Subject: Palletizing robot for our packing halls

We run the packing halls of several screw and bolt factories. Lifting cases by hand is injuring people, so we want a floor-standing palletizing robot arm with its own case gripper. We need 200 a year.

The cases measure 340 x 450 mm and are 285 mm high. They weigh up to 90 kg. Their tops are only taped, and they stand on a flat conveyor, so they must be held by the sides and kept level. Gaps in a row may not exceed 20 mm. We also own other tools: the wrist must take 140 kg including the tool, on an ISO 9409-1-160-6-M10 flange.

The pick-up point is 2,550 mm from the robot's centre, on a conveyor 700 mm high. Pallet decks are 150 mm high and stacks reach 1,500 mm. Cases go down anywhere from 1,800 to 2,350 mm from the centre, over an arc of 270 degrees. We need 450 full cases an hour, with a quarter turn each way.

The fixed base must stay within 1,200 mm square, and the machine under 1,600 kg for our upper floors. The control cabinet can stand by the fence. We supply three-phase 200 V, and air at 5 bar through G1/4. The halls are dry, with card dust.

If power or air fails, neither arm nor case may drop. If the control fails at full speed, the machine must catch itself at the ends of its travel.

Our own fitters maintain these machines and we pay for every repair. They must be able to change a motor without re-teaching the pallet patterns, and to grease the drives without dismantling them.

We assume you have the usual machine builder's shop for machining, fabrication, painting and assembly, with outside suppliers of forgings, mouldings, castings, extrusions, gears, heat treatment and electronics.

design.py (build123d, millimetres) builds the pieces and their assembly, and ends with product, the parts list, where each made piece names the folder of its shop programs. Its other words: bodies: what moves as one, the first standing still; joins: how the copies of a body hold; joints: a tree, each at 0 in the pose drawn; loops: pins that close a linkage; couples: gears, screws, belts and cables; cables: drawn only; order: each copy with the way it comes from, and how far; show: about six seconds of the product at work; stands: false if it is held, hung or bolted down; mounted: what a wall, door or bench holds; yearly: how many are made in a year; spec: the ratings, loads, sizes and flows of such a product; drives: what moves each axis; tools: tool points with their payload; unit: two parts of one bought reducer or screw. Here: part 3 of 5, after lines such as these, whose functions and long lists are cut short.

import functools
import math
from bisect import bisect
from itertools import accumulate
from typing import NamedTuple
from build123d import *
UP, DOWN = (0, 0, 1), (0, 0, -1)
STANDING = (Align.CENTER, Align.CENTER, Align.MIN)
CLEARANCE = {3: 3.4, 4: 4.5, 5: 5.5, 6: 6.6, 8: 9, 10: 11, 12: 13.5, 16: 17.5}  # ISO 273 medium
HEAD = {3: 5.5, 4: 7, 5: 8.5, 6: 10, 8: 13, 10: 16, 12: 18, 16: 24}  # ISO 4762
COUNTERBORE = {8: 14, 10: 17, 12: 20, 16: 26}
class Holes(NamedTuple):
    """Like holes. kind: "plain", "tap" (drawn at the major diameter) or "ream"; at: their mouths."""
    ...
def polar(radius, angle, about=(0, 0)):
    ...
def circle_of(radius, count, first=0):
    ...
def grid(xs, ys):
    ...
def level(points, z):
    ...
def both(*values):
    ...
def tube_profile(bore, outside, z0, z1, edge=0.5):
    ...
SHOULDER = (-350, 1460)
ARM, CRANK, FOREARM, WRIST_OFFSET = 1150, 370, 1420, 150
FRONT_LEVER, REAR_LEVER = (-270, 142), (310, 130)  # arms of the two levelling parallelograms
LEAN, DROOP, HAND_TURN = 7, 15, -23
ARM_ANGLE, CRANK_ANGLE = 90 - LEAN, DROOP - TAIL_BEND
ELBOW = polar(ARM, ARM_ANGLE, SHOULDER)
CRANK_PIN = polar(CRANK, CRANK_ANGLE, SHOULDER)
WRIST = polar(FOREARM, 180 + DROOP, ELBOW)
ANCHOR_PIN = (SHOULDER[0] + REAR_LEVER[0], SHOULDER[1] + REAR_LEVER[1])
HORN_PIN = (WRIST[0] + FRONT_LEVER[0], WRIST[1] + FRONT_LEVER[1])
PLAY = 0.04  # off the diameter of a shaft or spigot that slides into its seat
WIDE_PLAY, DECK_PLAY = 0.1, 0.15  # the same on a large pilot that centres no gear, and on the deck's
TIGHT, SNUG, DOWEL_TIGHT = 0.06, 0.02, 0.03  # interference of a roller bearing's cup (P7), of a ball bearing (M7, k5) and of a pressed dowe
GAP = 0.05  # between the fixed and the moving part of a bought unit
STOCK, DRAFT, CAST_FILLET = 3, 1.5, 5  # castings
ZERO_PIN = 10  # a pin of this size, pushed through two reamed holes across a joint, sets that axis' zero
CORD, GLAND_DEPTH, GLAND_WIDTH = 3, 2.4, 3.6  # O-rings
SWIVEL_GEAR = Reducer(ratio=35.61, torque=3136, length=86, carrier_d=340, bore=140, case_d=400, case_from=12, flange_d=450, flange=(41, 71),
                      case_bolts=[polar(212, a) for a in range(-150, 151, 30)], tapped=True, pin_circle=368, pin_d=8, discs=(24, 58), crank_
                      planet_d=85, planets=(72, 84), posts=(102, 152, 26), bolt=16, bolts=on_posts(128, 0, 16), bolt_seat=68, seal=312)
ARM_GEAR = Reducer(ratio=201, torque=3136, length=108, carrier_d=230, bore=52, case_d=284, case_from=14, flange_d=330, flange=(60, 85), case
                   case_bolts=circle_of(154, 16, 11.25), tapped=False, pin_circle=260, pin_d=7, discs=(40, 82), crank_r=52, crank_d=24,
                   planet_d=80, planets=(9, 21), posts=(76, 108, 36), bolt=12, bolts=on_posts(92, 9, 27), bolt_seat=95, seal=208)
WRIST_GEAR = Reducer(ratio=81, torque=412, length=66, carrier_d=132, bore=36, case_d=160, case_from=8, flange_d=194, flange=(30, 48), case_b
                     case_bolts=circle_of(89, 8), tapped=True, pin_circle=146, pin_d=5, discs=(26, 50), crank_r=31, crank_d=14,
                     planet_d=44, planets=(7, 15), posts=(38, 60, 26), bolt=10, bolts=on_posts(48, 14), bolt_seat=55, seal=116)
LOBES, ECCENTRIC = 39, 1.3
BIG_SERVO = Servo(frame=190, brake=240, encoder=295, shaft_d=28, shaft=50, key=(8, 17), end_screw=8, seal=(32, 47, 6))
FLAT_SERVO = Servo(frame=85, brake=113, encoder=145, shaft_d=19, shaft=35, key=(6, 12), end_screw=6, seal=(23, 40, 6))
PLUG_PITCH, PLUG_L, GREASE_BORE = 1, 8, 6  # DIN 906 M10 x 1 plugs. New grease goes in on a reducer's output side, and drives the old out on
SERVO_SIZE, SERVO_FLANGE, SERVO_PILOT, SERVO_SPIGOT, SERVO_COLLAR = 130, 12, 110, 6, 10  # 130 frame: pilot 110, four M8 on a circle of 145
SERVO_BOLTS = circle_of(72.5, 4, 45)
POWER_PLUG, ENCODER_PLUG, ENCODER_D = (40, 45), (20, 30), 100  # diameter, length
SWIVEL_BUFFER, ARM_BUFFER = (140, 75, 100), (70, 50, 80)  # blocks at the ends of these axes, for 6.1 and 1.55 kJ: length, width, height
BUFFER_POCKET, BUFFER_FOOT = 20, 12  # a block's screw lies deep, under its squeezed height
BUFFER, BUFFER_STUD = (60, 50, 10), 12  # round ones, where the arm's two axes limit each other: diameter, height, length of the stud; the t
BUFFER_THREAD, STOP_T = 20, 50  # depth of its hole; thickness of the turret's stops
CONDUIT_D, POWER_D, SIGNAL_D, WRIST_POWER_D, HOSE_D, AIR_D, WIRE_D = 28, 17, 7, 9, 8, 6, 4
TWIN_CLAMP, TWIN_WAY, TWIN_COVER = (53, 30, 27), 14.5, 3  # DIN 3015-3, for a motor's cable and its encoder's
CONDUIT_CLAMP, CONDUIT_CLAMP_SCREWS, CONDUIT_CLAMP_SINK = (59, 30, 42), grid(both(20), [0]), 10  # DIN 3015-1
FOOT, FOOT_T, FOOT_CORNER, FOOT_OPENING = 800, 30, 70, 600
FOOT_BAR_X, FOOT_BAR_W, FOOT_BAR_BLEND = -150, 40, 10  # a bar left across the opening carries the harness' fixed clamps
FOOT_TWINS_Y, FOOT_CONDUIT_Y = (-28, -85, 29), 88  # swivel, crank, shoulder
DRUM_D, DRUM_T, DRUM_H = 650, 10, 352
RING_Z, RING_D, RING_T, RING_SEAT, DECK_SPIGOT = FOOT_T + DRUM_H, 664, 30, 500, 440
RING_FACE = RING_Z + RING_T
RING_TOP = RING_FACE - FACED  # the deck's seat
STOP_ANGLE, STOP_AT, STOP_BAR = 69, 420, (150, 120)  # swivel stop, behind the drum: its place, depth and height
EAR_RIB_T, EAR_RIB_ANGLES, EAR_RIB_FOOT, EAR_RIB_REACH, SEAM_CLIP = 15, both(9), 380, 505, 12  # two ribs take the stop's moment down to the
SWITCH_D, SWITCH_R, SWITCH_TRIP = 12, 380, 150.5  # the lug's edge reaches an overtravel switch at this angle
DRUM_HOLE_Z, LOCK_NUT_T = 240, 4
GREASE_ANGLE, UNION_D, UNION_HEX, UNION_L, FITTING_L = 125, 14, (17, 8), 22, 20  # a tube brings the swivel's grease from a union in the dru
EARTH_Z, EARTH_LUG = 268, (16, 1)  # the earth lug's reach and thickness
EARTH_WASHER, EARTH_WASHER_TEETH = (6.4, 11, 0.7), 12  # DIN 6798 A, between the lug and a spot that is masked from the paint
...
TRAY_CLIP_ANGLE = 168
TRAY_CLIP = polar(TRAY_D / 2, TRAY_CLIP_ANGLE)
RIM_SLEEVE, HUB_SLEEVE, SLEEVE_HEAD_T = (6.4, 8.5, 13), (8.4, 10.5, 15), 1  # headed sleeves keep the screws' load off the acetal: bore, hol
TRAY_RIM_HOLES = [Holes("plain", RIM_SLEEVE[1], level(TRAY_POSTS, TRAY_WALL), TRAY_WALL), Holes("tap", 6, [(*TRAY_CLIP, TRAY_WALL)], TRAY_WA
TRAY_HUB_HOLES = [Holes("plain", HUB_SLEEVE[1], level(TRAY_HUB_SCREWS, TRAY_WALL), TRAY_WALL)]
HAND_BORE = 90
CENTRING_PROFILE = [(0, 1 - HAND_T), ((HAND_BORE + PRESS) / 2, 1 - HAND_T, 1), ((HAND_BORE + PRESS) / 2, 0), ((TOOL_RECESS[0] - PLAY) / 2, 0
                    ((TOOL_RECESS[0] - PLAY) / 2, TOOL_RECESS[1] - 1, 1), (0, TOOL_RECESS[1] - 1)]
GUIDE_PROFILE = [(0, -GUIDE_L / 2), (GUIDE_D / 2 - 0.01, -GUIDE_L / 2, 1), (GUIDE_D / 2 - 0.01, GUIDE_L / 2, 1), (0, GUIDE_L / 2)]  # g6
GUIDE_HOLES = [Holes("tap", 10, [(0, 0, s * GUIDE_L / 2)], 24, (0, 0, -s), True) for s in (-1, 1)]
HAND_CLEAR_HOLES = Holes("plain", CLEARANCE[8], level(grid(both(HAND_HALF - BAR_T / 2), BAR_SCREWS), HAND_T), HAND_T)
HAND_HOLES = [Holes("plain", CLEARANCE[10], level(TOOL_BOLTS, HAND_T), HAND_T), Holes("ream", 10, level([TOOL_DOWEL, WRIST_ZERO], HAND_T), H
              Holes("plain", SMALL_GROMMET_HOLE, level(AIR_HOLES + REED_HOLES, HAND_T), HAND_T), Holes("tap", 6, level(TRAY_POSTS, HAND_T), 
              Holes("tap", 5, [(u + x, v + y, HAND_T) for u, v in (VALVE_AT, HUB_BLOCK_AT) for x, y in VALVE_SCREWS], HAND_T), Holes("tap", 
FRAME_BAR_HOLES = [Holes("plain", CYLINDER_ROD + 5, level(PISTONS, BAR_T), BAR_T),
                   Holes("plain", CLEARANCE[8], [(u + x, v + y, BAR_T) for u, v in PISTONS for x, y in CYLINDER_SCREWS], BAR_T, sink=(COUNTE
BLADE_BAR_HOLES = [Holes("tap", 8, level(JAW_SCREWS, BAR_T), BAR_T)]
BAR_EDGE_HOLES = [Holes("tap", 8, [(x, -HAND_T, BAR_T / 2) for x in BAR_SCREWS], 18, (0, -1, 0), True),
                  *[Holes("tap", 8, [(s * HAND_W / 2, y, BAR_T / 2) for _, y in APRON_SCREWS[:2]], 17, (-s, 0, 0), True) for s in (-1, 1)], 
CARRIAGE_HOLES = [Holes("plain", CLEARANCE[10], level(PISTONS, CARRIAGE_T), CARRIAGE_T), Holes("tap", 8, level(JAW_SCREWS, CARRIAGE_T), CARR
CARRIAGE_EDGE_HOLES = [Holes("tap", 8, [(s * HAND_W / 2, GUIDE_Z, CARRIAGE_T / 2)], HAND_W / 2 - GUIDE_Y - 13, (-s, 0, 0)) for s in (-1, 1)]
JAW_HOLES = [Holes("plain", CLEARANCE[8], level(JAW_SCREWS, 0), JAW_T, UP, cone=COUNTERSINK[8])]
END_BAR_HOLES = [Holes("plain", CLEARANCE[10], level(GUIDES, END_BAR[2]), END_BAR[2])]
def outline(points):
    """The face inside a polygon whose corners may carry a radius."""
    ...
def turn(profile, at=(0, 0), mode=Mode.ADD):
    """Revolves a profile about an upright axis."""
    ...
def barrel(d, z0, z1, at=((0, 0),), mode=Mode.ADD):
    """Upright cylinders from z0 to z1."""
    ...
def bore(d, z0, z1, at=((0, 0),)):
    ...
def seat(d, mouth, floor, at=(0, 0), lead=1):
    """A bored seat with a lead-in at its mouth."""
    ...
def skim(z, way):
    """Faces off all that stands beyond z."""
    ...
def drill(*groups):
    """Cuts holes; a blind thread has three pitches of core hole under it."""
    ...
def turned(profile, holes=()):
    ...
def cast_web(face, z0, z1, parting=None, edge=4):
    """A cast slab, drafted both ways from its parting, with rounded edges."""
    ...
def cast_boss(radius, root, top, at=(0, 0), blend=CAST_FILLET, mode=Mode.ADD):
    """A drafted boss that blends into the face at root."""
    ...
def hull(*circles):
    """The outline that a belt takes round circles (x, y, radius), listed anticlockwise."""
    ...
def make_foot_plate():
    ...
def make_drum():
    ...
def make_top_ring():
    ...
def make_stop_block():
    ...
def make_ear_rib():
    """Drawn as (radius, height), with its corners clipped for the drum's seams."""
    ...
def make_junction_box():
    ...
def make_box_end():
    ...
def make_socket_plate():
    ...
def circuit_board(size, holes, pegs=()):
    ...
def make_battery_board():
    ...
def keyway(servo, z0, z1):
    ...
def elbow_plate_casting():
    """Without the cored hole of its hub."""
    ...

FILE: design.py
def make_elbow_plate():
    casting, lugs = elbow_plate_casting(), [FRONT_LEVER, REAR_LEVER]
    with BuildPart() as part:
        add(casting)
        skim(-PLATE_BEARINGS_AT, 1)
        skim(-ELBOW_END, -1)
        bore(3 * PLATE_LUG_R, -PLATE_NEAR, 10 - PLATE_NEAR, lugs)
        bore(3 * PLATE_LUG_R, -PLATE_FAR, -10 - PLATE_FAR, lugs)
        bore(PLATE_SHOULDER, -ELBOW_END, -PLATE_BEARINGS_AT)
        seat(BALL_BEARING[1] - SNUG, -PLATE_BEARINGS_AT, -PLATE_BEARINGS_AT - BALL_BEARING[2])
        seat(BALL_BEARING[1] - SNUG, -ELBOW_END, BALL_BEARING[2] - ELBOW_END)
        drill(PLATE_CLAMP_HOLES, *PLATE_HOLES_NEAR, *PLATE_HOLES_FAR)
    return part.part


def level_tube(centres):
    deep, wide, wall, corner = LEVEL_TUBE
    with BuildPart() as part:
        with BuildSketch(Plane.XY.offset(EYE_FLAT)):
            RectangleRounded(deep, wide, corner)
            RectangleRounded(deep - 2 * wall, wide - 2 * wall, corner - wall, mode=Mode.SUBTRACT)
        extrude(amount=centres - 2 * EYE_FLAT)
        drill(*VENT_HOLES)
    return part.part


def make_lower_tube():
    return level_tube(ARM)


def make_upper_tube():
    return level_tube(FOREARM)


def eye_spigot():
    with BuildSketch(Plane.YZ.offset(EYE_FLAT)) as plan:
        RectangleRounded(EYE_SPIGOT, EYE_SPIGOT, EYE_SPIGOT_CORNER)
    return plan.sketch.face()


def make_rod_eye():
    spigot = eye_spigot()
    with BuildPart() as part:
        turn(EYE_PROFILE)
        bore(CIRCLIP[0], CIRCLIP_Z, CIRCLIP_Z + CIRCLIP[2])
        with Locations((EYE_FLAT, 0)):
            Box(EYE_D, EYE_D, EYE_D, align=(Align.MIN, Align.CENTER, Align.CENTER), mode=Mode.SUBTRACT)
        extrude(spigot, EYE_SPIGOT_TOP - EYE_FLAT, dir=(1, 0, 0))
    return part.part


def make_rod_pin():
    return turned(ROD_PIN_PROFILE)


# ======== Wrist
@functools.cache
def bracket_skin():
    """The casting's outside, with stock on its pads and its fork still closed."""
    cheeks = cast_web(outline(CHEEK_OUTLINE), BRACKET_PARTING - 6, CHEEK_WALL, BRACKET_PARTING)
    horn = cast_web(outline(HORN_OUTLINE), HORN_BACK, -CHEEK_GAP, BRACKET_PARTING, 3)
    relief = cast_web(outline(HORN_RELIEF), HORN_BACK - 20, -CHEEK_WALL, HORN_BACK - 10)
    tip = cast_web(outline(HORN_TIP), BRACKET_PARTING - 6, HORN_TIP_FACE, BRACKET_PARTING)
    with BuildPart() as part:
        add(horn)
        add(relief, mode=Mode.SUBTRACT)
        add([cheeks, tip])
        cast_boss(PIVOT_PAD_R, CHEEK_WALL - 1, CHEEK_HALF + STOCK, blend=0)
        cast_boss(FAR_PAD_R, 1 - CHEEK_WALL, -CHEEK_HALF - STOCK, blend=0)
        cast_boss(PLATE_LUG_R - 6, 1 - CHEEK_WALL, -CHEEK_HALF - STOCK, FRONT_LEVER, blend=0)
    return part.part


def bracket_slot():
    """The room between the cheeks, open to the front, the top and the rear; its corners blend the bridge into them."""
    front, rear, top, bottom = CHEEK_FRONT - 15, CHEEK_R + 2 * PRINT, CHEEK_R + 15, -BRACKET_DROP - 15
    with BuildPart() as room:
        extrude(outline([(front, BRIDGE[1]), (BRIDGE[0], BRIDGE[1], 8), (BRIDGE[0], bottom), (rear, bottom), (rear, top), (front, top)]), CHEEK_GAP, both=True)
        ends = room.faces().filter_by(Plane.XY).sort_by(Axis.Z)
        fillet([e for e in ends[0].edges() + ends[-1].edges() if front < e.center().X < 0 and bottom < e.center().Y < 0], CAST_FILLET - 1)
    return room.part


def make_wrist_bracket():
    skin, slot = bracket_skin(), bracket_slot()
    with BuildPart() as part:
        add(skin)
        add(slot, mode=Mode.SUBTRACT)
        skim(CHEEK_HALF, 1)
        bore(2 * FAR_PAD_R + 2, -CHEEK_HALF, -CHEEK_HALF - STOCK, [(0, 0), FRONT_LEVER])
        for way in (-1, 1):
            seat(PIVOT_SEAL[0], way * CHEEK_HALF, 0)
        with Locations((BRACKET_FACE, BRIDGE[1], 0)):
            Box(20, 100, -2 * HORN_BACK, align=(Align.MAX, Align.MAX, Align.CENTER), mode=Mode.SUBTRACT)
        drill(BRACKET_CLAMP_HOLES, *BRACKET_HOLES_NEAR, *BRACKET_HOLES_FAR, BRACKET_BOLT_HOLES, BRACKET_DOWEL_HOLES, BRACKET_BOX_HOLES)
    return part.part


def wrist_housing_outline():
    with BuildSketch() as plan:
        Circle(WRIST_HOUSING_R)
        Rectangle(WRIST_HOUSING_BACK, 2 * WRIST_HOUSING_R, align=(Align.MIN, Align.CENTER))
        with Locations((WRIST_HOUSING_BACK, 0)):
            Rectangle(50, 300, align=(Align.MIN, Align.CENTER), mode=Mode.SUBTRACT)
        chamfer(plan.vertices().group_by(Axis.X)[-1], WRIST_HOUSING_R - WRIST_HOUSING_W / 2)
    return plan.sketch.face()


def make_wrist_housing():
    plan = wrist_housing_outline()
    with BuildPart() as part:
        extrude(plan, WRIST_HOUSING_H)
        seat(WRIST_GEAR.case_d, 0, WRIST_SEAT_DEPTH, lead=0.5)
        seat(SERVO_PILOT, WRIST_HOUSING_H, 0, lead=0.5)
        drill(*WRIST_HOUSING_HOLES, *WRIST_HOUSING_BACK_HOLES, *WRIST_PLUG_HOLES, *HOSE_CLIP_HOLES)
    return part.part


def make_tool_flange():
    return turned(TOOL_PROFILE, TOOL_HOLES + TOOL_PORT)


def make_wrist_board():
    return circuit_board(WRIST_BOARD, WRIST_BOARD_HOLES)


# ======== Gripper
def panel(width, bottom, top, corner):
    return outline([(-width / 2, bottom, corner), (width / 2, bottom, corner), (width / 2, top, corner), (-width / 2, top, corner)])


def make_hand_plate():
    with BuildPart() as part:
        extrude(panel(2 * HAND_HALF, -HAND_W / 2, HAND_W / 2, 4), HAND_T)
        seat(HAND_BORE, HAND_T, 0, lead=0.5)
        drill(HAND_CLEAR_HOLES, *HAND_HOLES)
    return part.part


def make_centring_stud():
    """Centres the gripper in the tool flange."""
    return turned(CENTRING_PROFILE)


def gripper_bar(holes):
    with BuildPart() as part:
        extrude(panel(HAND_W, BAR_BOTTOM, -HAND_T, 2), BAR_T)
        for guide in GUIDES:
            seat(BUSH[1], BAR_T, 0, guide, 0.5)
        drill(*holes, *BAR_EDGE_HOLES)
    return part.part


def make_frame_bar():
    return gripper_bar(FRAME_BAR_HOLES)


def make_blade_bar():
    return gripper_bar(BLADE_BAR_HOLES)


def make_frame_apron():
    with BuildPart() as part:
        extrude(panel(2 * HAND_HALF, BAR_BOTTOM, APRON_TOP, 4), APRON_T)
        bore(CLEARANCE[8], 0, APRON_T, APRON_SCREWS)
    return part.part


def make_guide_shaft():
    return turned(GUIDE_PROFILE, GUIDE_HOLES)


def make_end_bar():
    with BuildPart() as part:
        extrude(panel(END_BAR[0], GUIDE_Z - END_BAR[1] / 2, GUIDE_Z + END_BAR[1] / 2, 15), END_BAR[2])
        drill(*END_BAR_HOLES)
    return part.part


def make_carriage():
    with BuildPart() as part:
        extrude(panel(HAND_W, BAR_BOTTOM, CARRIAGE_TOP, 6), CARRIAGE_T)
        for guide in GUIDES:
            seat(GUIDE_D, 0, CARRIAGE_T, guide, 0.5)
        drill(*CARRIAGE_HOLES, *CARRIAGE_EDGE_HOLES)
    return part.part


def make_clamp_plate():
    with BuildPart() as part:
        extrude(panel(HAND_W, JAW_BOTTOM, JAW_TOP, 12), JAW_T)
        drill(*JAW_HOLES)
    return part.part


def make_clamp_pad():
    with BuildPart() as part:
        extrude(panel(HAND_W, JAW_BOTTOM, PAD_TOP, 12), PAD_T)
    return part.part


def tray_outline(bore_d):
    with BuildSketch() as plan:
        Circle(TRAY_D / 2)
        with Locations(*TRAY_POSTS, TRAY_CLIP):
            Circle(TRAY_EAR_D / 2)
        fillet([v for v in plan.vertices() if abs(math.hypot(v.X, v.Y) - TRAY_D / 2) < GAP and abs(v.Y) > GAP], TRAY_T)
        Circle(bore_d / 2, mode=Mode.SUBTRACT)
    return plan.sketch.face()

def tray_slot(radius, angle, wide, long):
    with BuildSketch() as plan:
        with Locations(polar(radius, angle)):
            RectangleRounded(wide, long, 6, rotation=angle)
    return plan.sketch.face()


def make_hose_tray():
    plan, slot = tray_outline(TRAY_HUB_D + 2 * TRAY_PLAY), tray_slot(*TRAY_OUTLET)
    with BuildPart() as part:
        with BuildSketch():
            add(plan)
            add(slot, mode=Mode.SUBTRACT)
            SlotCenterPoint([0.95 * v for v in WRIST_ZERO], WRIST_ZERO, ZERO_PIN + 2, mode=Mode.SUBTRACT)
        extrude(amount=TRAY_T)
        bore(RIM_SLEEVE[1], 0, TRAY_T, TRAY_POSTS)
        bore(CLEARANCE[6], 0, TRAY_T, [TRAY_CLIP])
    return part.part


def make_tray_rim():
    plan = tray_outline(TRAY_ROOM_D)
    with BuildPart() as part:
        extrude(plan, TRAY_WALL)
        drill(*TRAY_RIM_HOLES)
    return part.part


def make_tray_cover():
    slot = tray_slot(*TRAY_INLET)
    with BuildPart() as part:
        with BuildSketch():
            Circle(TRAY_ROOM_D / 2 - TRAY_PLAY)
            Circle(TRAY_HUB_BORE / 2, mode=Mode.SUBTRACT)
            add(slot, mode=Mode.SUBTRACT)
        extrude(amount=TRAY_T)
        bore(ZERO_PIN + 2, 0, TRAY_T, [WRIST_ZERO])
        bore(HUB_SLEEVE[1], 0, TRAY_T, TRAY_HUB_SCREWS)
    return part.part


def make_tray_hub():
    with BuildPart() as part:
        with BuildSketch():
            Circle(TRAY_HUB_D / 2)
            Circle(TRAY_HUB_BORE / 2, mode=Mode.SUBTRACT)
        extrude(amount=TRAY_WALL)
        drill(*TRAY_HUB_HOLES)
    return part.part


# ======== Bought reducers. Lobes and pins are drawn clear of each other and the spur teeth are left off
def main_bearing_width(gear):
    return min(20, gear.discs[0] - gear.case_from, gear.length - gear.discs[1] - 4)


def disc_heights(gear):
    """Thickness of a disc, and where each of the two begins."""
    thick = (gear.discs[1] - gear.discs[0]) / 2 - 1.5
    return thick, (gear.discs[0] + 1, gear.discs[1] - 1 - thick)


def post_outline(gear, angle, grow=0):
    inner, outer, half = gear.posts[0] - grow, gear.posts[1] + grow, gear.posts[2] + math.degrees(grow / gear.posts[0])
    ends = [[polar(r, angle + a) for a in (-half, 0, half)] for r in (outer, inner)]
    return Face(Wire([Edge.make_three_point_arc(*ends[0]), Edge.make_line(ends[0][2], ends[1][2]), Edge.make_three_point_arc(*ends[1][::-1]), Edge.make_line(ends[1][0], ends[0][0])]))


def make_reducer_case(gear, more_holes=()):
    with BuildPart() as part:
        turn(tube_profile(gear.pin_circle, gear.case_d - WIDE_PLAY, gear.case_from, gear.flange[1]))
        turn(tube_profile(gear.pin_circle, gear.case_d - PLAY, gear.flange[0], gear.length))  # centres the motor and its gear
        turn(tube_profile(gear.case_d - 2, gear.flange_d, *gear.flange, None))
        turn(tube_profile(gear.case_d - PLAY, gear.case_d + 2 * GLAND_WIDTH, gear.flange[1] - GLAND_DEPTH, gear.flange[1], None), mode=Mode.SUBTRACT)
        barrel(gear.pin_d, *gear.discs, circle_of(gear.pin_circle / 2, LOBES + 1))
        bore(gear.case_bolt if gear.tapped else CLEARANCE[gear.case_bolt], *gear.flange, [*gear.case_bolts, *more_holes])
    return part.part


def make_main_bearing(gear):
    return turned(tube_profile(gear.carrier_d - 10 + 2 * GAP, gear.pin_circle, 0, main_bearing_width(gear), 1))


def make_reducer_carrier(gear):
    wide, cranks, (low, high) = main_bearing_width(gear), circle_of(gear.crank_r, 3), gear.discs
    pocket = (0, gear.planets[1] + 1) if gear.planets[0] < low else (gear.planets[0] - 1, gear.length)
    with BuildPart() as part:
        turn(tube_profile(gear.bore, gear.carrier_d - WIDE_PLAY, 0, gear.length))
        turn(tube_profile(gear.carrier_d - 10, gear.case_d, low - wide - GAP, high + wide + GAP, None), mode=Mode.SUBTRACT)
        bore(gear.carrier_d, low, high)
        for angle in (60, 180, 300):
            extrude(Pos(0, 0, low) * post_outline(gear, angle), high - low, dir=UP)
        bore(gear.planet_d + 3, *pocket, cranks)
        bore(max(2 * gear.crank_r - gear.planet_d + 6, gear.bore), *pocket)
        bore(gear.crank_d, 0, gear.length, cranks)
        bore(CLEARANCE[gear.bolt], 0, gear.length, gear.bolts)
        bore(COUNTERBORE[gear.bolt], gear.bolt_seat, gear.length, gear.bolts)
        turn(tube_profile(gear.seal, gear.seal + 2 * GLAND_WIDTH, 0, GLAND_DEPTH, None), mode=Mode.SUBTRACT)
    return part.part


def make_crankshaft(gear):
    thick, starts = disc_heights(gear)
    with BuildPart() as part:
        barrel(gear.crank_d, min(gear.planets[0], gear.case_from), gear.length - 2)
        barrel(gear.planet_d, *gear.planets)
        for side, z in zip((1, -1), starts):
            barrel(gear.crank_d + 6, z, z + thick, [(side * ECCENTRIC, 0)])
    return part.part


def make_cycloid_disc(gear):
    mean, step = (gear.pin_circle - gear.pin_d) / 2 - 2 * ECCENTRIC - 0.3, 180 / LOBES
    rim = [Edge.make_three_point_arc(polar(mean, (k - 0.5) * step), polar(mean + ECCENTRIC * (-1) ** k, k * step), polar(mean, (k + 0.5) * step)) for k in range(2 * LOBES)]
    with BuildPart() as part:
        with BuildSketch():
            add(Face(Wire(rim)))
            add([post_outline(gear, angle, 2) for angle in (60, 180, 300)], mode=Mode.SUBTRACT)
            Circle(gear.bore / 2 + 1.5, mode=Mode.SUBTRACT)
            with PolarLocations(gear.crank_r, 3):
                Circle(gear.crank_d / 2 + 3, mode=Mode.SUBTRACT)
        extrude(amount=disc_heights(gear)[0])
    return part.part


def make_input_gear(gear, servo, motor_face):
    """Keyed on the motor's shaft, and drawn onto it by a screw from its tip."""
    pinion, tip, end = 2 * gear.crank_r - gear.planet_d - 0.4, motor_face - servo.shaft, motor_face - SERVO_COLLAR
    with BuildPart() as part:
        barrel(pinion, *gear.planets)
        barrel(pinion - 4, gear.planets[1], tip)
        turn(tube_profile(CLEARANCE[servo.end_screw], gear.bore - 4, tip - 9, end))
        seat(servo.shaft_d, end, tip - 1, lead=0.5)
        keyway(servo, tip - 1, end)
        bore(CLEARANCE[servo.end_screw], 0, tip)
    return part.part


def make_hollow_input():
    """The swivel reducer's centre pinion, on which the centre gear is screwed."""
    gear, inside, top = SWIVEL_GEAR, TUBE_D / 2 + 2.5, GEAR_SEAT + GEAR_HUB + GEAR_BEARING[2]
    pinion = gear.crank_r - gear.planet_d / 2 - 0.2
    return turned([(inside, gear.discs[1] + 1), (60, gear.discs[1] + 1), (60, gear.planets[0]), (pinion, gear.planets[0]), (pinion, GEAR_SEAT), (GEAR_BORE / 2, GEAR_SEAT),
                   (GEAR_BORE / 2, top, 1), (inside, top)], [Holes("tap", 8, level(GEAR_SCREWS, GEAR_SEAT), 17, blind=True)])


def make_input_bearing():
    return turned(tube_profile(120 + 2 * GAP, SWIVEL_GEAR.bore, SWIVEL_GEAR.discs[1] + 1, SWIVEL_GEAR.planets[0] - 1))


# ======== Bought servos
def make_servo_flange(servo):
    with BuildPart() as part:
        with BuildSketch():
            Rectangle(SERVO_SIZE, SERVO_SIZE)
            Circle(82.5, mode=Mode.INTERSECT)
            with Locations(*SERVO_BOLTS):
                Circle(CLEARANCE[8] / 2, mode=Mode.SUBTRACT)
        extrude(amount=SERVO_FLANGE)
        turn([(0, -SERVO_SPIGOT), ((SERVO_PILOT - PLAY) / 2, -SERVO_SPIGOT, 0.5), ((SERVO_PILOT - PLAY) / 2, 0), (0, 0)])
        turn(tube_profile(SERVO_PILOT + 2, SERVO_PILOT + 2 + 2 * GLAND_WIDTH, 0, GLAND_DEPTH, None), mode=Mode.SUBTRACT)
        bore(servo.seal[1], -SERVO_SPIGOT, 0)
        bore(62, 0, SERVO_FLANGE)
    return part.part


def servo_section():
    with BuildSketch() as plan:
        Rectangle(SERVO_SIZE - 2, SERVO_SIZE - 2)
        with Locations(*grid(both(62), both(62))):
            RectangleRounded(40, 40, 9, mode=Mode.SUBTRACT)
    return plan.sketch.face()


def make_servo_frame(servo):
    plan = Pos(0, 0, SERVO_FLANGE) * servo_section()
    with BuildPart() as part:
        extrude(plan, servo.frame - SERVO_FLANGE, dir=UP)
        bore(114, SERVO_FLANGE, servo.frame - SERVO_FLANGE)
        bore(62, SERVO_FLANGE, servo.frame)
    return part.part


def make_servo_stator(servo):
    a, b = SERVO_FLANGE + 4, servo.frame - SERVO_FLANGE - 4
    return turned([(36, a, 2), (50, a, 3), (50, a + 12), (57, a + 12), (57, b - 12), (50, b - 12), (50, b, 3), (36, b, 2), (36, b - 12), (34, b - 12), (34, a + 12), (36, a + 12)])


def make_servo_bearing(servo):
    return turned(tube_profile(servo.shaft_d + 4 + 2 * GAP, 62, 0, SERVO_FLANGE))


def make_servo_rotor(servo):
    """Shaft with its key, magnets, brake disc and code disc."""
    shaft, journal, a, b = servo.shaft_d / 2, servo.shaft_d / 2 + 2, SERVO_FLANGE + GAP, servo.frame - SERVO_FLANGE - GAP
    with BuildPart() as part:
        turn([(0, -servo.shaft), (shaft, -servo.shaft, 0.5), (shaft, -SERVO_COLLAR), (journal, -SERVO_COLLAR), (journal, a), (journal + 3, a), (journal + 3, a + 16), (33.3, a + 16),
              (33.3, b - 16), (journal + 3, b - 16), (journal + 3, b), (journal, b), (journal, servo.frame + 4), (42, servo.frame + 4), (42, servo.frame + 9), (8, servo.frame + 9),
              (8, servo.brake + 10), (30, servo.brake + 10), (30, servo.brake + 12), (0, servo.brake + 12)])
        with Locations((0, 0, 3 - servo.shaft)):
            Box(servo.key[1], servo.key[0], servo.shaft - SERVO_COLLAR - 6, align=(Align.MIN, Align.CENTER, Align.MIN))
        drill(Holes("tap", servo.end_screw, [(0, 0, -servo.shaft)], 3 * servo.end_screw + 2, UP))
    return part.part


def make_servo_brake(servo):
    plan = Pos(0, 0, servo.frame) * servo_section()
    with BuildPart() as part:
        extrude(plan, servo.brake - servo.frame, dir=UP)
        bore(88, servo.frame + 3.8, servo.frame + 9.2)
        bore(servo.shaft_d + 8, servo.frame, servo.frame + 4)
        bore(20, servo.frame, servo.brake)
    return part.part


def make_servo_encoder(servo):
    r, a, b = ENCODER_D / 2, servo.brake, servo.encoder
    return turned([(10, a), (r, a), (r, b, 6), (0, b), (0, b - 3), (r - 7, b - 3), (r - 7, a + 18), (20, a + 18), (20, a + 13), (32, a + 13), (32, a + 9), (10, a + 9)])


def make_plug(d, length):
    """A keyed round socket with its plug and coupling nut."""
    return turned([(0, 0), (d / 2 - 2, 0), (d / 2 - 2, length * 0.2), (d / 2, length * 0.2, 0.5), (d / 2, length * 0.55, 0.5), (d / 2 - 2, length * 0.55), (d / 2 - 2, length, 1), (0, length)])


# ======== Bought bearings, seals and fasteners
def make_taper_cone(size):
    r, big, w = size[0] / 2, size[1] / 2 - 3, size[2]
    return turned([(r, 0, 0.5), (big - w / 4, 0), (big, w), (r, w, 0.5)])


def make_taper_cup(size):
    big, w = size[1] / 2 - 3 + GAP, size[2]
    return turned([(big - w / 4, 0), (size[1] / 2, 0, 0.5), (size[1] / 2, w, 0.5), (big, w)])


def race(size, gap):
    r, w = (size[0] + size[1]) / 4 + gap, size[2]
    return [(r, 0), (r, w * 0.25), (r + 2.5, w * 0.4), (r + 2.5, w * 0.6), (r, w * 0.75), (r, w)]


def make_inner_ring(size):
    return turned([(size[0] / 2, w, 0.5) for w in (size[2], 0)] + race(size, 0))


def make_outer_ring(size):
    return turned([(size[1] / 2, w, 0.5) for w in (0, size[2])] + race(size, GAP)[::-1])


def make_lip_seal(size):
    r, out, w = size[0] / 2, size[1] / 2, size[2]
    return turned([(r, 1), (r + 2.5, 1), (r + 3, w - 2), (out - 2, w - 2), (out - 2, 0), (out, 0), (out, w), (r + 1.5, w), (r, 2.5)])


def make_o_ring(inside):
    with BuildPart() as part:
        Torus((inside + CORD) / 2, CORD / 2)
    return part.part


def make_circlip():
    with BuildPart() as part:
        turn(tube_profile(EYE_BEARING[1] - 5, CIRCLIP[0], 0, CIRCLIP[1], None))
        Box(CIRCLIP[0], 10, 10, align=(Align.MIN, Align.CENTER, Align.CENTER), mode=Mode.SUBTRACT)
    return part.part


@functools.cache
def make_screw(d, length, head="cap"):
    """ISO 4762 ("cap"), ISO 10642 ("flat"), ISO 7380 ("button") or ISO 4026 ("set")."""
    r, wide = d / 2, {"cap": HEAD[d] / 2, "flat": 1.12 * d, "button": 0.875 * d, "set": d / 2}[head]
    top = {"cap": d, "button": 0.55 * d}.get(head, 0)
    crown = {"cap": [(r, 0), (wide, 0), (wide, top, d / 10)], "flat": [(r, r - wide), (wide, 0)], "button": [(r, 0), (wide, 0), (wide - d / 10, top * 0.4), (0.42 * d, top)], "set": [(r, 0)]}[head]
    with BuildPart() as part:
        turn([(0, -length), (r, -length, d / 12), *crown, (0, top)])
        with BuildSketch(Plane.XY.offset(top)):
            RegularPolygon(d * {"cap": 0.4, "set": 0.25}.get(head, 0.31), 6, major_radius=False)
        extrude(amount=-0.45 * d, mode=Mode.SUBTRACT)
    return part.part


def make_dowel(d, length):
    return turned([(0, 0), (d / 2, 0, 1), (d / 2, length, 1), (0, length)])


def make_diamond_pin(d, length):
    """Its head, from z = 0, is relieved to two lands on X; its shank is pressed in."""
    head, slope = (d - PLAY) / 2, math.tan(math.radians(DIAMOND_ANGLE / 2))
    tip = math.sqrt(head**2 - (DIAMOND_LAND / 2) ** 2) + DIAMOND_LAND / 2 / slope
    with BuildPart() as part:
        turn([(0, 0), (head, 0, 1), (head, DIAMOND_HEAD), (d / 2, DIAMOND_HEAD), (d / 2, length, 1), (0, length)])
        with BuildSketch():
            Circle(d)
            Polygon((tip, 0), (0, tip * slope), (-tip, 0), (0, -tip * slope), align=None, mode=Mode.SUBTRACT)
        extrude(amount=DIAMOND_HEAD, mode=Mode.SUBTRACT)
    return part.part


# ======== Bought fittings
def make_buffer(d, height, stud):
    return turned([(0, -stud), (BUFFER_STUD / 2, -stud), (BUFFER_STUD / 2, 0), (d / 2, 0), (d / 2, height, 3), (0, height)])


def make_block_buffer(long, wide, high):
    with BuildPart() as part:
        extrude(panel(long, -wide / 2, wide / 2, 3), high)
        drill(Holes("plain", CLEARANCE[BUFFER_STUD], [(0, 0, high)], high, sink=(BUFFER_POCKET, high - BUFFER_FOOT)))
    return part.part


def make_proximity_switch(d, below, above):
    """Its sensing face looks along +z."""
    return turned([(0, -below), (d / 2, -below, 1), (d / 2, above, 0.5), (0, above)])


def make_lock_nut(d, across_flats):
    with BuildPart() as part:
        with BuildSketch():
            RegularPolygon(across_flats / 2, 6, major_radius=False)
            Circle(d / 2, mode=Mode.SUBTRACT)
        extrude(amount=LOCK_NUT_T)
    return part.part


def make_socket(socket, insert=0):
    """insert: the angle by which its pins are turned against the key."""
    r = socket.shell_d / 2
    with BuildPart() as part:
        with BuildSketch():
            RectangleRounded(socket.flange, socket.flange, 4)
            with Locations(*socket.screws):
                Circle(CLEARANCE[socket.screw] / 2, mode=Mode.SUBTRACT)
        extrude(amount=SOCKET_FLANGE_T)
        turn([(0, -SOCKET_BACK), (r - 1.5, -SOCKET_BACK, 1), (r - 1.5, 0), (r, 0), (r, 22, 1), (r - 3, 22), (r - 3, 8), (0, 8)])
        barrel(socket.pin_d, 8, 18, [tuple(Vector(p).rotate(Axis.Z, insert))[:2] for p in socket.pins])
        with Locations((0, r - 3, 8)):
            Box(3, 4, 13, align=STANDING)  # key
    return part.part


def make_air_inlet():
    """Its hexagon stands on z = 0; the tube is pushed into its shank."""
    flats, high = INLET_HEX
    with BuildPart() as part:
        with BuildSketch():
            RegularPolygon(flats / 2, 6, major_radius=False)
        extrude(amount=high)
        barrel(INLET_D, -INLET_L, 0)
        bore(INLET_PORT[0], high - INLET_PORT[1], high)
        bore(HOSE_D, -INLET_L, -INLET_L + 16)
        bore(HOSE_D - 2, -INLET_L, high)
    return part.part


def make_grease_union():
    """Its hexagon stands on z = 0, under the nipple; the tube is pushed into its shank."""
    flats, high = UNION_HEX
    with BuildPart() as part:
        with BuildSketch():
            RegularPolygon(flats / 2, 6, major_radius=False)
        extrude(amount=high)
        barrel(UNION_D, -UNION_L, 0)
        turn([(0, high), (2.5, high), (2.5, high + 3), (3.25, high + 4), (3.25, high + 7, 1), (0, high + 7)])
        bore(HOSE_D, -UNION_L, -UNION_L + 16)
        bore(2.5, -UNION_L, high + 7)
    return part.part


def make_grease_fitting():
    """Its thread lies under z = 0, and the tube is pushed into its hexagon."""
    with BuildPart() as part:
        with BuildSketch():
            RegularPolygon(7, 6, major_radius=False)
        extrude(amount=FITTING_L)
        barrel(10, -PLUG_L, 0)
        bore(HOSE_D, FITTING_L - 16, FITTING_L)
        bore(GREASE_BORE, -PLUG_L, FITTING_L)
    return part.part


def make_conduit_plug():
    """A push-in union in its side looks along -y."""
    d, length = CONDUIT_END
    with BuildPart() as part:
        turn([(0, 0), (d / 2 - 2, 0), (d / 2 - 2, 4), (d / 2, 4, 0.5), (d / 2, 16, 0.5), (d / 2 - 2, 16), (d / 2 - 2, length, 1), (0, length)])
        drill(Holes("plain", HOSE_D, [(0, -d / 2, AIR_BRANCH_Z)], 14, (0, 1, 0)))
    return part.part


def make_grommet(inside, outside, wall):
    r, hole = inside / 2, outside / 2
    return turned([(r, -3, 1), (hole + 1.5, -3, 1), (hole + 1.5, 0), (hole, 0), (hole, wall), (hole + 4, wall), (hole + 4, wall + 3, 1), (r, wall + 3, 1)])


def make_slot_grommet():
    """Lines a slot of the forearm's back, which lies from z = 0 on."""
    long, wide = CONDUIT_SLOT
    with BuildPart() as part:
        for lip, z0, z1 in ((4, -2, 0), (0, 0, BEAM_T), (1.5, BEAM_T, BEAM_T + 2)):
            with BuildSketch(Plane.XY.offset(z0)):
                SlotOverall(long + 2 * lip, wide + 2 * lip)
                SlotOverall(long - 6, wide - 6, mode=Mode.SUBTRACT)
            extrude(amount=z1 - z0)
    return part.part


def make_earth_lug():
    reach, thick = EARTH_LUG
    with BuildPart() as part:
        extrude(hull((0, 0, 6), (reach, 0, 3)), thick, dir=UP)
        bore(6.4, 0, thick)
    return part.part


def make_earth_washer():
    """Its teeth are drawn pressed flat."""
    inside, outside, thick = EARTH_WASHER
    with BuildPart() as part:
        with BuildSketch():
            Circle(outside / 2)
            Circle(inside / 2, mode=Mode.SUBTRACT)
            with PolarLocations(outside / 2, EARTH_WASHER_TEETH):
                Rectangle(2, thick, mode=Mode.SUBTRACT)
        extrude(amount=thick)
    return part.part


def make_harness_clamp():
    """Stands on z = 0 and holds its cables along y."""
    inside, half, high = CLAMP_BORE / 2, CLAMP_BORE / 2 + CLAMP_T, CLAMP_BORE + CLAMP_T
    with BuildPart() as part:
        with BuildSketch(Plane.XZ):
            add(outline([(-half, 0), (-inside, 0), (-inside, CLAMP_BORE, inside - 1), (inside, CLAMP_BORE, inside - 1), (inside, 0), (CLAMP_SCREW_AT + 8, 0),
                         (CLAMP_SCREW_AT + 8, CLAMP_T), (half, CLAMP_T), (half, high, half - 1), (-half, high, half - 1)]))
        extrude(amount=CLAMP_W / 2, both=True)
        bore(CLEARANCE[6], 0, CLAMP_T, [(CLAMP_SCREW_AT, 0)])
    return part.part


def make_twin_clamp():
    """Stands on z = 0 and grips its cables along y. Its halves and its cover plate are drawn as one"""
    long, wide, high = TWIN_CLAMP
    with BuildPart() as part:
        Box(long, wide, high + TWIN_COVER, align=STANDING)
        drill(*[Holes("plain", d, [(x, -wide / 2, high / 2)], wide, (0, 1, 0)) for d, x in ((POWER_D, TWIN_WAY), (SIGNAL_D, -TWIN_WAY))])
        bore(CLEARANCE[8], 0, high + TWIN_COVER)
    return part.part


def make_conduit_clamp():
    """Stands on z = 0 and grips the conduit along y. Its halves are drawn as one"""
    long, wide, high = CONDUIT_CLAMP
    with BuildPart() as part:
        Box(long, wide, high, align=STANDING)
        drill(Holes("plain", CONDUIT_D, [(0, -wide / 2, high / 2)], wide, (0, 1, 0)),
              Holes("plain", CLEARANCE[6], level(CONDUIT_CLAMP_SCREWS, high), high, sink=(HEAD[6] + 1, CONDUIT_CLAMP_SINK)))
    return part.part


def make_hose_clip():
    """Stands on z = 0 and holds hose and lead along y."""
    long, wide, high = HOSE_CLIP
    with BuildPart() as part:
        Box(long, wide, high, align=STANDING)
        with BuildSketch(Plane.XZ):
            with Locations(*grid(HOSE_CLIP_WAYS, [high / 2])):
                Circle(HOSE_D / 2)
                Rectangle(HOSE_D - 2, high, align=(Align.CENTER, Align.MIN))
        extrude(amount=wide, both=True, mode=Mode.SUBTRACT)
        bore(CLEARANCE[6], 0, high)
        bore(HEAD[6] + 2, HOSE_CLIP_FLOOR, high)
    return part.part


def make_rod_clip():
    deep, wide, _, corner = LEVEL_TUBE
    with BuildPart() as part:
        with BuildSketch():
            RectangleRounded(deep + 8, wide + 8, corner + 4)
            with Locations((CONDUIT_BESIDE, 0)):
                Circle(CLAMP_BORE / 2 + CLAMP_T)
                Circle(CLAMP_BORE / 2, mode=Mode.SUBTRACT)
                Rectangle(CLAMP_BORE, CLAMP_BORE - 6, align=(Align.MIN, Align.CENTER), mode=Mode.SUBTRACT)
            RectangleRounded(deep, wide, corner, mode=Mode.SUBTRACT)
        extrude(amount=CLAMP_W, both=True)
    return part.part


def make_warning_plate():
    with BuildPart() as part:
        Box(*WARNING_PLATE, align=STANDING)
    return part.part


def make_headed_sleeve(inside, hole, head):
    """Its origin lies under the head."""
    r, out, end = inside / 2, hole / 2 - WIDE_PLAY, -TRAY_T - TRAY_WALL
    return turned([(r, end), (out, end, 0.3), (out, 0), (head / 2, 0), (head / 2, SLEEVE_HEAD_T), (r, SLEEVE_HEAD_T)])


def cast_box(size, screws, lid_screws, board_screws, *openings):
    """A die-cast box, with bosses for its lid and a board."""
    long, high, deep = size[0], size[1], size[2] - BOX_LID_T
    with BuildPart() as part:
        extrude(panel(long, -high / 2, high / 2, 4), deep)
        with Locations((0, 0, BOX_WALL)):
            Box(long - 2 * BOX_WALL, high - 2 * BOX_WALL, deep, align=STANDING, mode=Mode.SUBTRACT)
        barrel(9, 0, deep, lid_screws)
        barrel(7, 0, BOARD_Z, board_screws)
        bore(4, deep - 12, deep, lid_screws)
        bore(3, BOARD_Z - 7, BOARD_Z, board_screws)
        bore(CLEARANCE[5], 0, BOX_WALL, screws)
        drill(*openings)
    return part.part


def make_wrist_box():
    long, high, _ = WRIST_BOX
    return cast_box(WRIST_BOX, WRIST_BOX_SCREWS, WRIST_LID_SCREWS, WRIST_BOARD_HOLES, Holes("plain", CONDUIT_D + 4, [(CONDUIT_PLUG_X, high / 2, WRIST_PLUG_Z)], BOX_WALL, (0, -1, 0)),
                    Holes("plain", 12, [(HAND_PLUG_X, high / 2, WRIST_PLUG_Z)], BOX_WALL, (0, -1, 0)),
                    Holes("plain", 12, [(-long / 2, y, WRIST_PLUG_Z) for y in MOTOR_PLUGS_Y], BOX_WALL, (1, 0, 0)))


def make_battery_box():
    return cast_box(BATTERY_BOX, BATTERY_BOX_SCREWS, BATTERY_LID_SCREWS, BATTERY_BOARD_HOLES, Holes("plain", SMALL_GROMMET_HOLE, [(BATTERY_LEAD_X, 0, BOX_WALL)], BOX_WALL))


def make_box_lid(size, screws):
    with BuildPart() as part:
        extrude(panel(size[0], -size[1] / 2, size[1] / 2, 4), BOX_LID_T)
        bore(CLEARANCE[4], 0, BOX_LID_T, screws)
    return part.part


def make_cylinder_body():
    """Its front face is z = 0 and its push-in fittings look along +y."""
    with BuildPart() as part:
        extrude(panel(CYLINDER_SIZE, -CYLINDER_SIZE / 2, CYLINDER_SIZE / 2, 8), -CYLINDER_L)
        ports = [Plane((0, CYLINDER_SIZE / 2, -port), z_dir=(0, 1, 0)).location for port in CYLINDER_PORTS]
        with Locations(*ports):
            Cylinder(6, 18, align=STANDING)
        bore(CYLINDER_BORE, CYLINDER_END - CYLINDER_L, -CYLINDER_END)
        bore(CYLINDER_ROD + 2 * GAP, -CYLINDER_END, 0)
        bore(8, -20, 0, CYLINDER_SCREWS)
        with Locations(*[port * Pos(0, 0, -12) for port in ports]):
            Cylinder(AIR_D / 2 + 0.6, 30, align=STANDING, mode=Mode.SUBTRACT)
    return part.part


def make_cylinder_piston():
    front, end, rod, piston = -CYLINDER_END - JAW_TRAVEL, CARRIAGE_X - HAND_HALF + BAR_T, CYLINDER_ROD / 2, CYLINDER_BORE / 2 - GAP
    return turned([(0, front - PISTON_W), (piston, front - PISTON_W, 1), (piston, front, 1), (rod, front), (rod, end, 0.5), (5, end), (5, end - 20), (0, end - 20)])


def make_reed_switch():
    with BuildPart() as part:
        Box(*REED, align=(Align.MIN, Align.CENTER, Align.CENTER))
    return part.part


def make_linear_bush():
    """Its middle is z = 0 and its fixing hole looks along +x. Its balls and rocking load plates are left off"""
    inside, outside, half = BUSH[0] / 2 + 0.02, (BUSH[1] - PLAY) / 2, BUSH[2] / 2
    return turned([(inside, -half), (outside, -half, 1), (outside, half, 1), (inside, half)], [Holes("plain", BUSH_FIXING[0], [(outside, 0, 0)], BUSH_FIXING[1], (-1, 0, 0))])


def make_bush_screw():
    """The shoulder behind its dog point is z = 0."""
    threaded = BUSH_SCREW[1] - DOG_POINT[1]
    body = Pos(0, 0, threaded) * make_screw(BUSH_SCREW[0], threaded, "set")
    with BuildPart() as part:
        add(body)
        barrel(DOG_POINT[0], -DOG_POINT[1], 0)
    return part.part


def make_valve():
    wide, long, high = VALVE
    with BuildPart() as part:
        Box(wide, long, high - 8, align=STANDING)
        with Locations((0, 0, high - 8)):
            Box(wide - 14, long - 10, 8, align=STANDING)
        bore(CLEARANCE[5], 0, high, VALVE_SCREWS)
        bore(10, 20, high, VALVE_SCREWS)
    return part.part


def make_sensor_hub():
    with BuildPart() as part:
        extrude(panel(HUB_BLOCK[0], -HUB_BLOCK[1] / 2, HUB_BLOCK[1] / 2, 6), 20)
        barrel(14, 20, HUB_BLOCK[2], grid([0], (-42, 0, 42)))
        bore(CLEARANCE[5], 0, 20, VALVE_SCREWS)
    return part.part


def make_case():
    with BuildPart() as part:
        Box(*CASE, align=(Align.CENTER, Align.CENTER, Align.MAX))
    return part.part


# ======== Where things stand
def seen(point, angle=0):
    """A frame in the plane of the arm, with Z toward the near side."""
    return Plane((point[0], 0, point[1]), x_dir=(math.cos(math.radians(angle)), 0, math.sin(math.radians(angle))), z_dir=(0, -1, 0)).location


def up(z):
    return Pos(0, 0, z)


def spots(frames, points, z=0, turned_by=Location()):
    """Places at these points of one frame, or of each of several."""
    return [frame * Pos(x, y, z) * turned_by for frame in (frames if isinstance(frames, list) else [frames]) for x, y in points]


def mouths(frame, holes):
    """Places on the mouths of holes, with Z pointing out of them."""
    return [frame * Plane(p, z_dir=-Vector(h.along)).location for h in holes for p in h.at]


def feet(frame, holes):
    """Places of block buffers on these holes, with their width along the frame's Z."""
    return [frame * Plane(p, x_dir=Vector(h.along).cross(Vector(UP)), z_dir=-Vector(h.along)).location for h in holes for p in h.at]


FLIP, ABOUT, HERE = Rot(180, 0, 0), Rot(0, 180, 0), [(0, 0)]
SIDE_F = seen((0, 0))
UPRIGHT = Plane((0, 0, 0), x_dir=(0, 1, 0), z_dir=(1, 0, 0)).location  # a plate that stands across x
STOP_F = Rot(0, 0, STOP_ANGLE) * Pos(STOP_AT, 0, RING_FACE + STOP_BAR[1] / 2)
SWIVEL_BUFFERS, EAR_RIBS = feet(STOP_F, STOP_HOLES), [Rot(0, 0, STOP_ANGLE + a) * seen((0, FOOT_T)) * up(-EAR_RIB_T / 2) for a in EAR_RIB_ANGLES]
*DRUM_GROMMETS, GREASE_UNION, _ = mouths(up(FOOT_T), DRUM_HOLES)
GREASE_FITTING = Pos(*SUMP_PORT, RING_TOP + DECK_BOTTOM) * FLIP
BOX_F = up(BOX_Z + BOX_H / 2)
LID_F = BOX_F * Plane((BOX_X, 0, 0), x_dir=(0, -1, 0), z_dir=(-1, 0, 0)).location
BATTERY_F = BOX_F * Plane((BATTERY_BOX_AT[0], BOX_W / 2, BATTERY_BOX_AT[1]), x_dir=UP, z_dir=(0, 1, 0)).location
EARTHS = [Plane((-DRUM_D / 2, 0, FOOT_T + EARTH_Z), x_dir=DOWN, z_dir=(-1, 0, 0)).location, LID_F * Pos(*LID_EARTH_AT) * FLIP * Rot(0, 0, 90)]
SWIVEL_F, GEAR_F, TABLE_F, TUBE_F = up(SWIVEL_Z), up(SWIVEL_Z + GEAR_SEAT), up(TABLE_Z), up(RING_TOP + DECK_SUMP)
LINERS = [up(RING_TOP + DECK_BOTTOM) * FLIP, up(TABLE_TOP + TUBE_SEAL[2])]

ARM_STOPS = [seen(ARM_STOP_AT, -ROOF_TILT) * up(s * (TURRET_ROOM - ARM_STOP[2] / 2)) for s in (-1, 1)]  # far, near
CRANK_STOP_F, WEIGHT_STOP_F = seen(CRANK_STOP_AT, -90) * up(TURRET_ROOM - STOP_T), SIDE_F * up(-STOP_T / 2)
COVER_F = Plane((FRONT_X, 0, HATCH_Z), x_dir=(0, -1, 0), z_dir=(-1, 0, 0)).location
SHOULDERS = [seen(SHOULDER), seen(SHOULDER) * ABOUT]  # near, far; Z points outward
ARM_F, CRANK_F, ROD_F = seen(SHOULDER, ARM_ANGLE), seen(SHOULDER, CRANK_ANGLE), seen(CRANK_PIN, -LEAN)
FOREARM_F, PLATE_F, WRIST_F = seen(ELBOW, DROOP), seen(ELBOW), seen(WRIST)
WRIST_DOWEL_F, DIAMOND_PIN_F = [WRIST_F * Plane(p, x_dir=(0, 1, 0), z_dir=(-1, 0, 0)).location * up(-WRIST_DOWEL[1] / 2) for p in BRACKET_DOWEL_HOLES.at]
AXIS_F = Pos(WRIST[0] - WRIST_OFFSET, 0, WRIST[1])
HOUSING_F, HAND_F = AXIS_F * up(MOTOR_SEAT - WRIST_HOUSING_H), AXIS_F * up(FLANGE_DROP) * Rot(0, 0, HAND_TURN)
WRIST_BOX_F = WRIST_F * Pos(*WRIST_BOX_AT, -CHEEK_GAP)
HOUSINGS, ADAPTERS = [f * up(TURRET_HALF) for f in SHOULDERS], [f * up(ADAPTER_Y) for f in SHOULDERS]
ARM_CASES, ARM_CARRIERS = [f * up(OUTPUT_Y) for f in SHOULDERS], [CRANK_F * up(OUTPUT_Y), ARM_F * FLIP * up(OUTPUT_Y)]
WRIST_CASE, WRIST_CARRIER = AXIS_F * up(WRIST_OUTPUT), HAND_F * up(TOOL_H)
SWIVEL_MOTOR, WRIST_MOTOR = Pos(-GEAR_CENTRES, 0, TABLE_TOP) * Rot(0, 0, -90), AXIS_F * up(MOTOR_SEAT) * Rot(0, 0, -45)
MOTORS = [SWIVEL_MOTOR, *[f * up(ADAPTER_H) for f in ADAPTERS]]  # swivel, crank, lower arm
ROTORS = [SWIVEL_MOTOR * Rot(0, 0, -90), *MOTORS[1:]]
ARM_MOTOR_FACE, WRIST_MOTOR_FACE = ARM_GEAR.flange[1] + ADAPTER_H, WRIST_GEAR.flange[1] + WRIST_HOUSING_H
ELBOW_F = ARM_F * Pos(ARM, 0)
PIVOTS = [CRANK_F * Pos(CRANK, 0), FOREARM_F * Pos(*TAIL), WRIST_F]  # crank pin, tail, wrist
KEEPERS = [PIVOTS[0] * up(CRANK_FACE), *[f * up(CHEEK_HALF) for f in PIVOTS[1:]]]
END_CAPS = [PIVOTS[0] * FLIP * up(CRANK_PIN_END), *[f * FLIP * up(PIVOT_END) for f in PIVOTS[1:]]]
PIVOT_ENDS, ELBOW_ENDS = [f * way for f in PIVOTS for way in (Location(), FLIP)], [ELBOW_F, ELBOW_F * FLIP]
BALL_BEARINGS = [PLATE_F * up(-PLATE_BEARINGS_AT - BALL_BEARING[2]), PLATE_F * up(-ELBOW_END)]
LOWER_ROD_F, UPPER_ROD_F = seen(ANCHOR_PIN, ARM_ANGLE) * up(-LOWER_ROD_Y), seen(HORN_PIN, DROOP) * up(-UPPER_ROD_Y)
EYES = [LOWER_ROD_F, LOWER_ROD_F * Pos(ARM, 0) * ABOUT, UPPER_ROD_F * Pos(FOREARM, 0) * Rot(0, 0, 180), UPPER_ROD_F * FLIP]  # anchor, rear, front, horn
ROD_PINS = [f * up(-EYE_W / 2 - EYE_GAP) for f in EYES]
ANCHOR_F = seen(ANCHOR_PIN) * up(-TURRET_HALF - ANCHOR_T)
CLAMPS = [*spots(SIDE_F, NEAR_CLAMPS, TURRET_ROOM, FLIP), *spots(SIDE_F, FAR_CLAMPS, -TURRET_ROOM), PLATE_F * Pos(*PLATE_CLAMP, PLATE_WEB[0]) * Rot(0, 0, -90) * FLIP]
# The clamps of the swivel's, the crank's and the shoulder's cables and of the conduit: first on the pedestal, then on the turret
TWIN_CLAMPS = [*spots(up(FOOT_T), grid([FOOT_BAR_X], FOOT_TWINS_Y), 0, Rot(0, 0, 90)), SIDE_F * Pos(*SIDE_TWIN, TURRET_ROOM) * Rot(0, 0, -90) * FLIP,
               SIDE_F * Pos(*CRANK_TWIN, TURRET_ROOM) * FLIP, SIDE_F * Pos(*SIDE_TWIN, -TURRET_ROOM) * Rot(0, 0, -90)]
CONDUIT_CLAMPS = [Pos(FOOT_BAR_X, FOOT_CONDUIT_Y, FOOT_T) * Rot(0, 0, 90), SIDE_F * Pos(*SIDE_CONDUIT, -TURRET_ROOM)]
BUFFERS = [*mouths(WEIGHT_STOP_F, WEIGHT_STOP_HOLES), *mouths(ARM_F, POCKET_HOLES)]
ARM_BUFFERS, CRANK_BUFFERS = feet(ARM_STOPS[0], ARM_STOP_HOLES) + feet(SIDE_F, TIE_HOLES), feet(ARM_STOPS[1], ARM_STOP_HOLES) + feet(CRANK_STOP_F, CRANK_STOP_HOLES)
GREASE_INLETS = [mouths(f, port)[-1] * up(-1) for f, port in ((ARM_F, ARM_PORT), (CRANK_F, CRANK_PORT), (HAND_F, TOOL_PORT))]
JAW_F, BLADE_F = [HAND_F * Rot(0, 0, a) * UPRIGHT for a in (0, 180)]  # Z points outward
APRONS = [HAND_F * Rot(0, 0, a) * UPRIGHT * up(HAND_W / 2) for a in (-90, 90)]
BARS, CARRIAGE_F = [f * up(HAND_HALF - BAR_T) for f in (JAW_F, BLADE_F)], JAW_F * up(CARRIAGE_X)
CLAMP_PLATES = [JAW_F * up(x - JAW_T) for x in (CARRIAGE_X, -HAND_HALF)]  # jaw, blade
CYLINDERS, BUSHES = spots(BARS[0], PISTONS), [f * Pos(x, y, BUSH_AT) * Rot(0, 0, 0 if x > 0 else 180) for f in BARS for x, y in GUIDES]
REEDS = [f * Rot(0, 0, a) * Pos(CYLINDER_SIZE / 2, 0, -z) for f, a, z in zip(CYLINDERS, (180, 0), REEDS_AT)]
TRAY_F, TRAY_HUB_F = HAND_F * up(TRAY_Z), AXIS_F * up(FLANGE_DROP + TRAY_COVER_Z - TRAY_WALL)
HOSE_CLIPS = [HOUSING_F * Pos(HOSE_CLIP_AT[0], -WRIST_HOUSING_R, HOSE_CLIP_AT[1]) * Rot(90, 0, 0), TRAY_F * Pos(*TRAY_CLIP) * Rot(0, 0, TRAY_CLIP_ANGLE) * FLIP]
PINION_F = ROTORS[0] * up(-SERVO_COLLAR - PINION_L)
TOP, END, UNDER = Rot(-90, 0, 0), Rot(0, -90, 0), Rot(90, 0, 0)  # Z along +y, -x and -y
WRIST_PLUGS = [WRIST_BOX_F * Pos(HAND_PLUG_X, WRIST_BOX[1] / 2, WRIST_PLUG_Z) * TOP, *[WRIST_BOX_F * Pos(-WRIST_BOX[0] / 2, y, WRIST_PLUG_Z) * END for y in MOTOR_PLUGS_Y]]
CONDUIT_PLUG = WRIST_BOX_F * Pos(CONDUIT_PLUG_X, WRIST_BOX[1] / 2, WRIST_PLUG_Z) * TOP
POWER_PLUGS = [f * Pos(0, 1 - SERVO_SIZE / 2, s.frame - 25) * UNDER for f, s in zip([*MOTORS, WRIST_MOTOR], [BIG_SERVO] * 3 + [FLAT_SERVO])]
ENCODER_PLUGS = [f * Pos(0, -ENCODER_D / 2, (s.brake + s.encoder) / 2 - 3) * UNDER for f, s in zip([*MOTORS, WRIST_MOTOR], [BIG_SERVO] * 3 + [FLAT_SERVO])]
RING_IN = GLAND_DEPTH - CORD / 2  # an O-ring's middle, from the face that its groove is cut in


def fitted(part, places):
    return [place * part for place in places]


def screws(d, length, places, head="cap"):
    return fitted(make_screw(d, length, head), places)


def main_bearings(gear, cases):
    return fitted(make_main_bearing(gear), [f * up(z) for f in cases for z in (gear.discs[0] - main_bearing_width(gear), gear.discs[1])])


def discs(gear, carriers):
    return fitted(make_cycloid_disc(gear), [f * Pos(side * ECCENTRIC, 0, z) for f in carriers for side, z in zip((1, -1), disc_heights(gear)[1])])


def crankshafts(gear, carriers):
    return fitted(make_crankshaft(gear), spots(carriers, circle_of(gear.crank_r, 3)))


def servo_bearings(servo, motors):
    return fitted(make_servo_bearing(servo), [f * up(z) for f in motors for z in (0, servo.frame - SERVO_FLANGE)])


if __name__ == "__main__":
    assembly = Compound(children=[
        # pedestal
        Location() * make_foot_plate(),  # Foot plate-1
        up(FOOT_T) * make_drum(),  # Drum-1
        up(RING_Z) * make_top_ring(),  # Top ring-1
        STOP_F * make_stop_block(),  # Stop block-1
        *fitted(make_ear_rib(), EAR_RIBS),  # Ear rib
        BOX_F * make_junction_box(),  # Junction box-1
        *fitted(make_box_end(), [up(BOX_Z - BOX_T), up(BOX_Z + BOX_H)]),  # Box end
        LID_F * make_socket_plate(),  # Socket plate-1
        *screws(4, 8, spots(LID_F, LID_SCREWS, LID[2]), "button"),  # Socket plate screw
        LID_F * Pos(*MOTOR_SOCKETS_AT[0], LID[2]) * make_socket(MOTOR_SOCKET, MOTOR_INSERTS[0]),  # Swivel socket-1
        LID_F * Pos(*MOTOR_SOCKETS_AT[1], LID[2]) * make_socket(MOTOR_SOCKET, MOTOR_INSERTS[1]),  # Crank socket-1
        LID_F * Pos(*MOTOR_SOCKETS_AT[2], LID[2]) * make_socket(MOTOR_SOCKET, MOTOR_INSERTS[2]),  # Shoulder socket-1
        LID_F * Pos(*WRIST_SOCKET_AT, LID[2]) * make_socket(WRIST_SOCKET),  # Wrist socket-1
        LID_F * Pos(*SIGNAL_SOCKET_AT, LID[2]) * make_socket(SIGNAL_SOCKET),  # Signal socket-1
        *screws(4, 8, spots(LID_F, LID_SOCKET_SCREWS[4], LID[2] + SOCKET_FLANGE_T), "button"),  # Socket screw
        *screws(3, 8, spots(LID_F, LID_SOCKET_SCREWS[3], LID[2] + SOCKET_FLANGE_T), "button"),  # Small socket screw
        LID_F * Pos(*INLET_AT, LID[2]) * make_air_inlet(),  # Air inlet-1
        LID_F * Pos(*INLET_AT) * FLIP * make_lock_nut(INLET_D, 19),  # Inlet nut-1
        BATTERY_F * make_battery_box(),  # Battery box-1
        *screws(5, 8, spots(BATTERY_F, BATTERY_BOX_SCREWS, BOX_WALL)),  # Battery box screw
        BATTERY_F * Pos(BATTERY_LEAD_X, 0, BOX_WALL) * FLIP * make_grommet(SMALL_GROMMET_BORE, SMALL_GROMMET_HOLE, BOX_WALL + BOX_T),  # Battery grommet-1
        BATTERY_F * up(BOARD_Z) * make_battery_board(),  # Battery board-1
        *screws(3, 6, spots(BATTERY_F, BATTERY_BOARD_HOLES, BOARD_Z + BOARD_T) + spots(WRIST_BOX_F, WRIST_BOARD_HOLES, BOARD_Z + BOARD_T)),  # Board screw
        BATTERY_F * up(BATTERY_BOX[2] - BOX_LID_T) * make_box_lid(BATTERY_BOX, BATTERY_LID_SCREWS),  # Battery lid-1
        *screws(4, 14, spots(BATTERY_F, BATTERY_LID_SCREWS, BATTERY_BOX[2]), "button"),  # Battery lid screw
        *fitted(make_block_buffer(*SWIVEL_BUFFER), SWIVEL_BUFFERS),  # Swivel buffer
        *screws(BUFFER_STUD, 25, spots(SWIVEL_BUFFERS + ARM_BUFFERS + CRANK_BUFFERS, HERE, BUFFER_FOOT)),  # Buffer screw
        *fitted(make_proximity_switch(SWITCH_D, SWITCH_BELOW, SWITCH_ABOVE), spots(up(RING_FACE), SWITCHES)),  # Overtravel switch
        *fitted(make_lock_nut(SWITCH_D, 17), spots(up(RING_FACE), SWITCHES)),  # Switch nut
        *fitted(make_grommet(SMALL_GROMMET_BORE, SMALL_GROMMET_HOLE, DRUM_T), spots(DRUM_GROMMETS, HERE, -DRUM_T)),  # Drum grommet
        GREASE_UNION * make_grease_union(),  # Grease union-1
        *fitted(make_twin_clamp(), TWIN_CLAMPS),  # Twin clamp
        *screws(8, 40, spots(TWIN_CLAMPS, HERE, TWIN_CLAMP[2] + TWIN_COVER)),  # Twin clamp screw
        *fitted(make_conduit_clamp(), CONDUIT_CLAMPS),  # Conduit clamp
        *screws(6, 45, spots(CONDUIT_CLAMPS, CONDUIT_CLAMP_SCREWS, CONDUIT_CLAMP[2] - CONDUIT_CLAMP_SINK)),  # Conduit clamp screw
        *fitted(make_earth_washer(), EARTHS),  # Earth washer
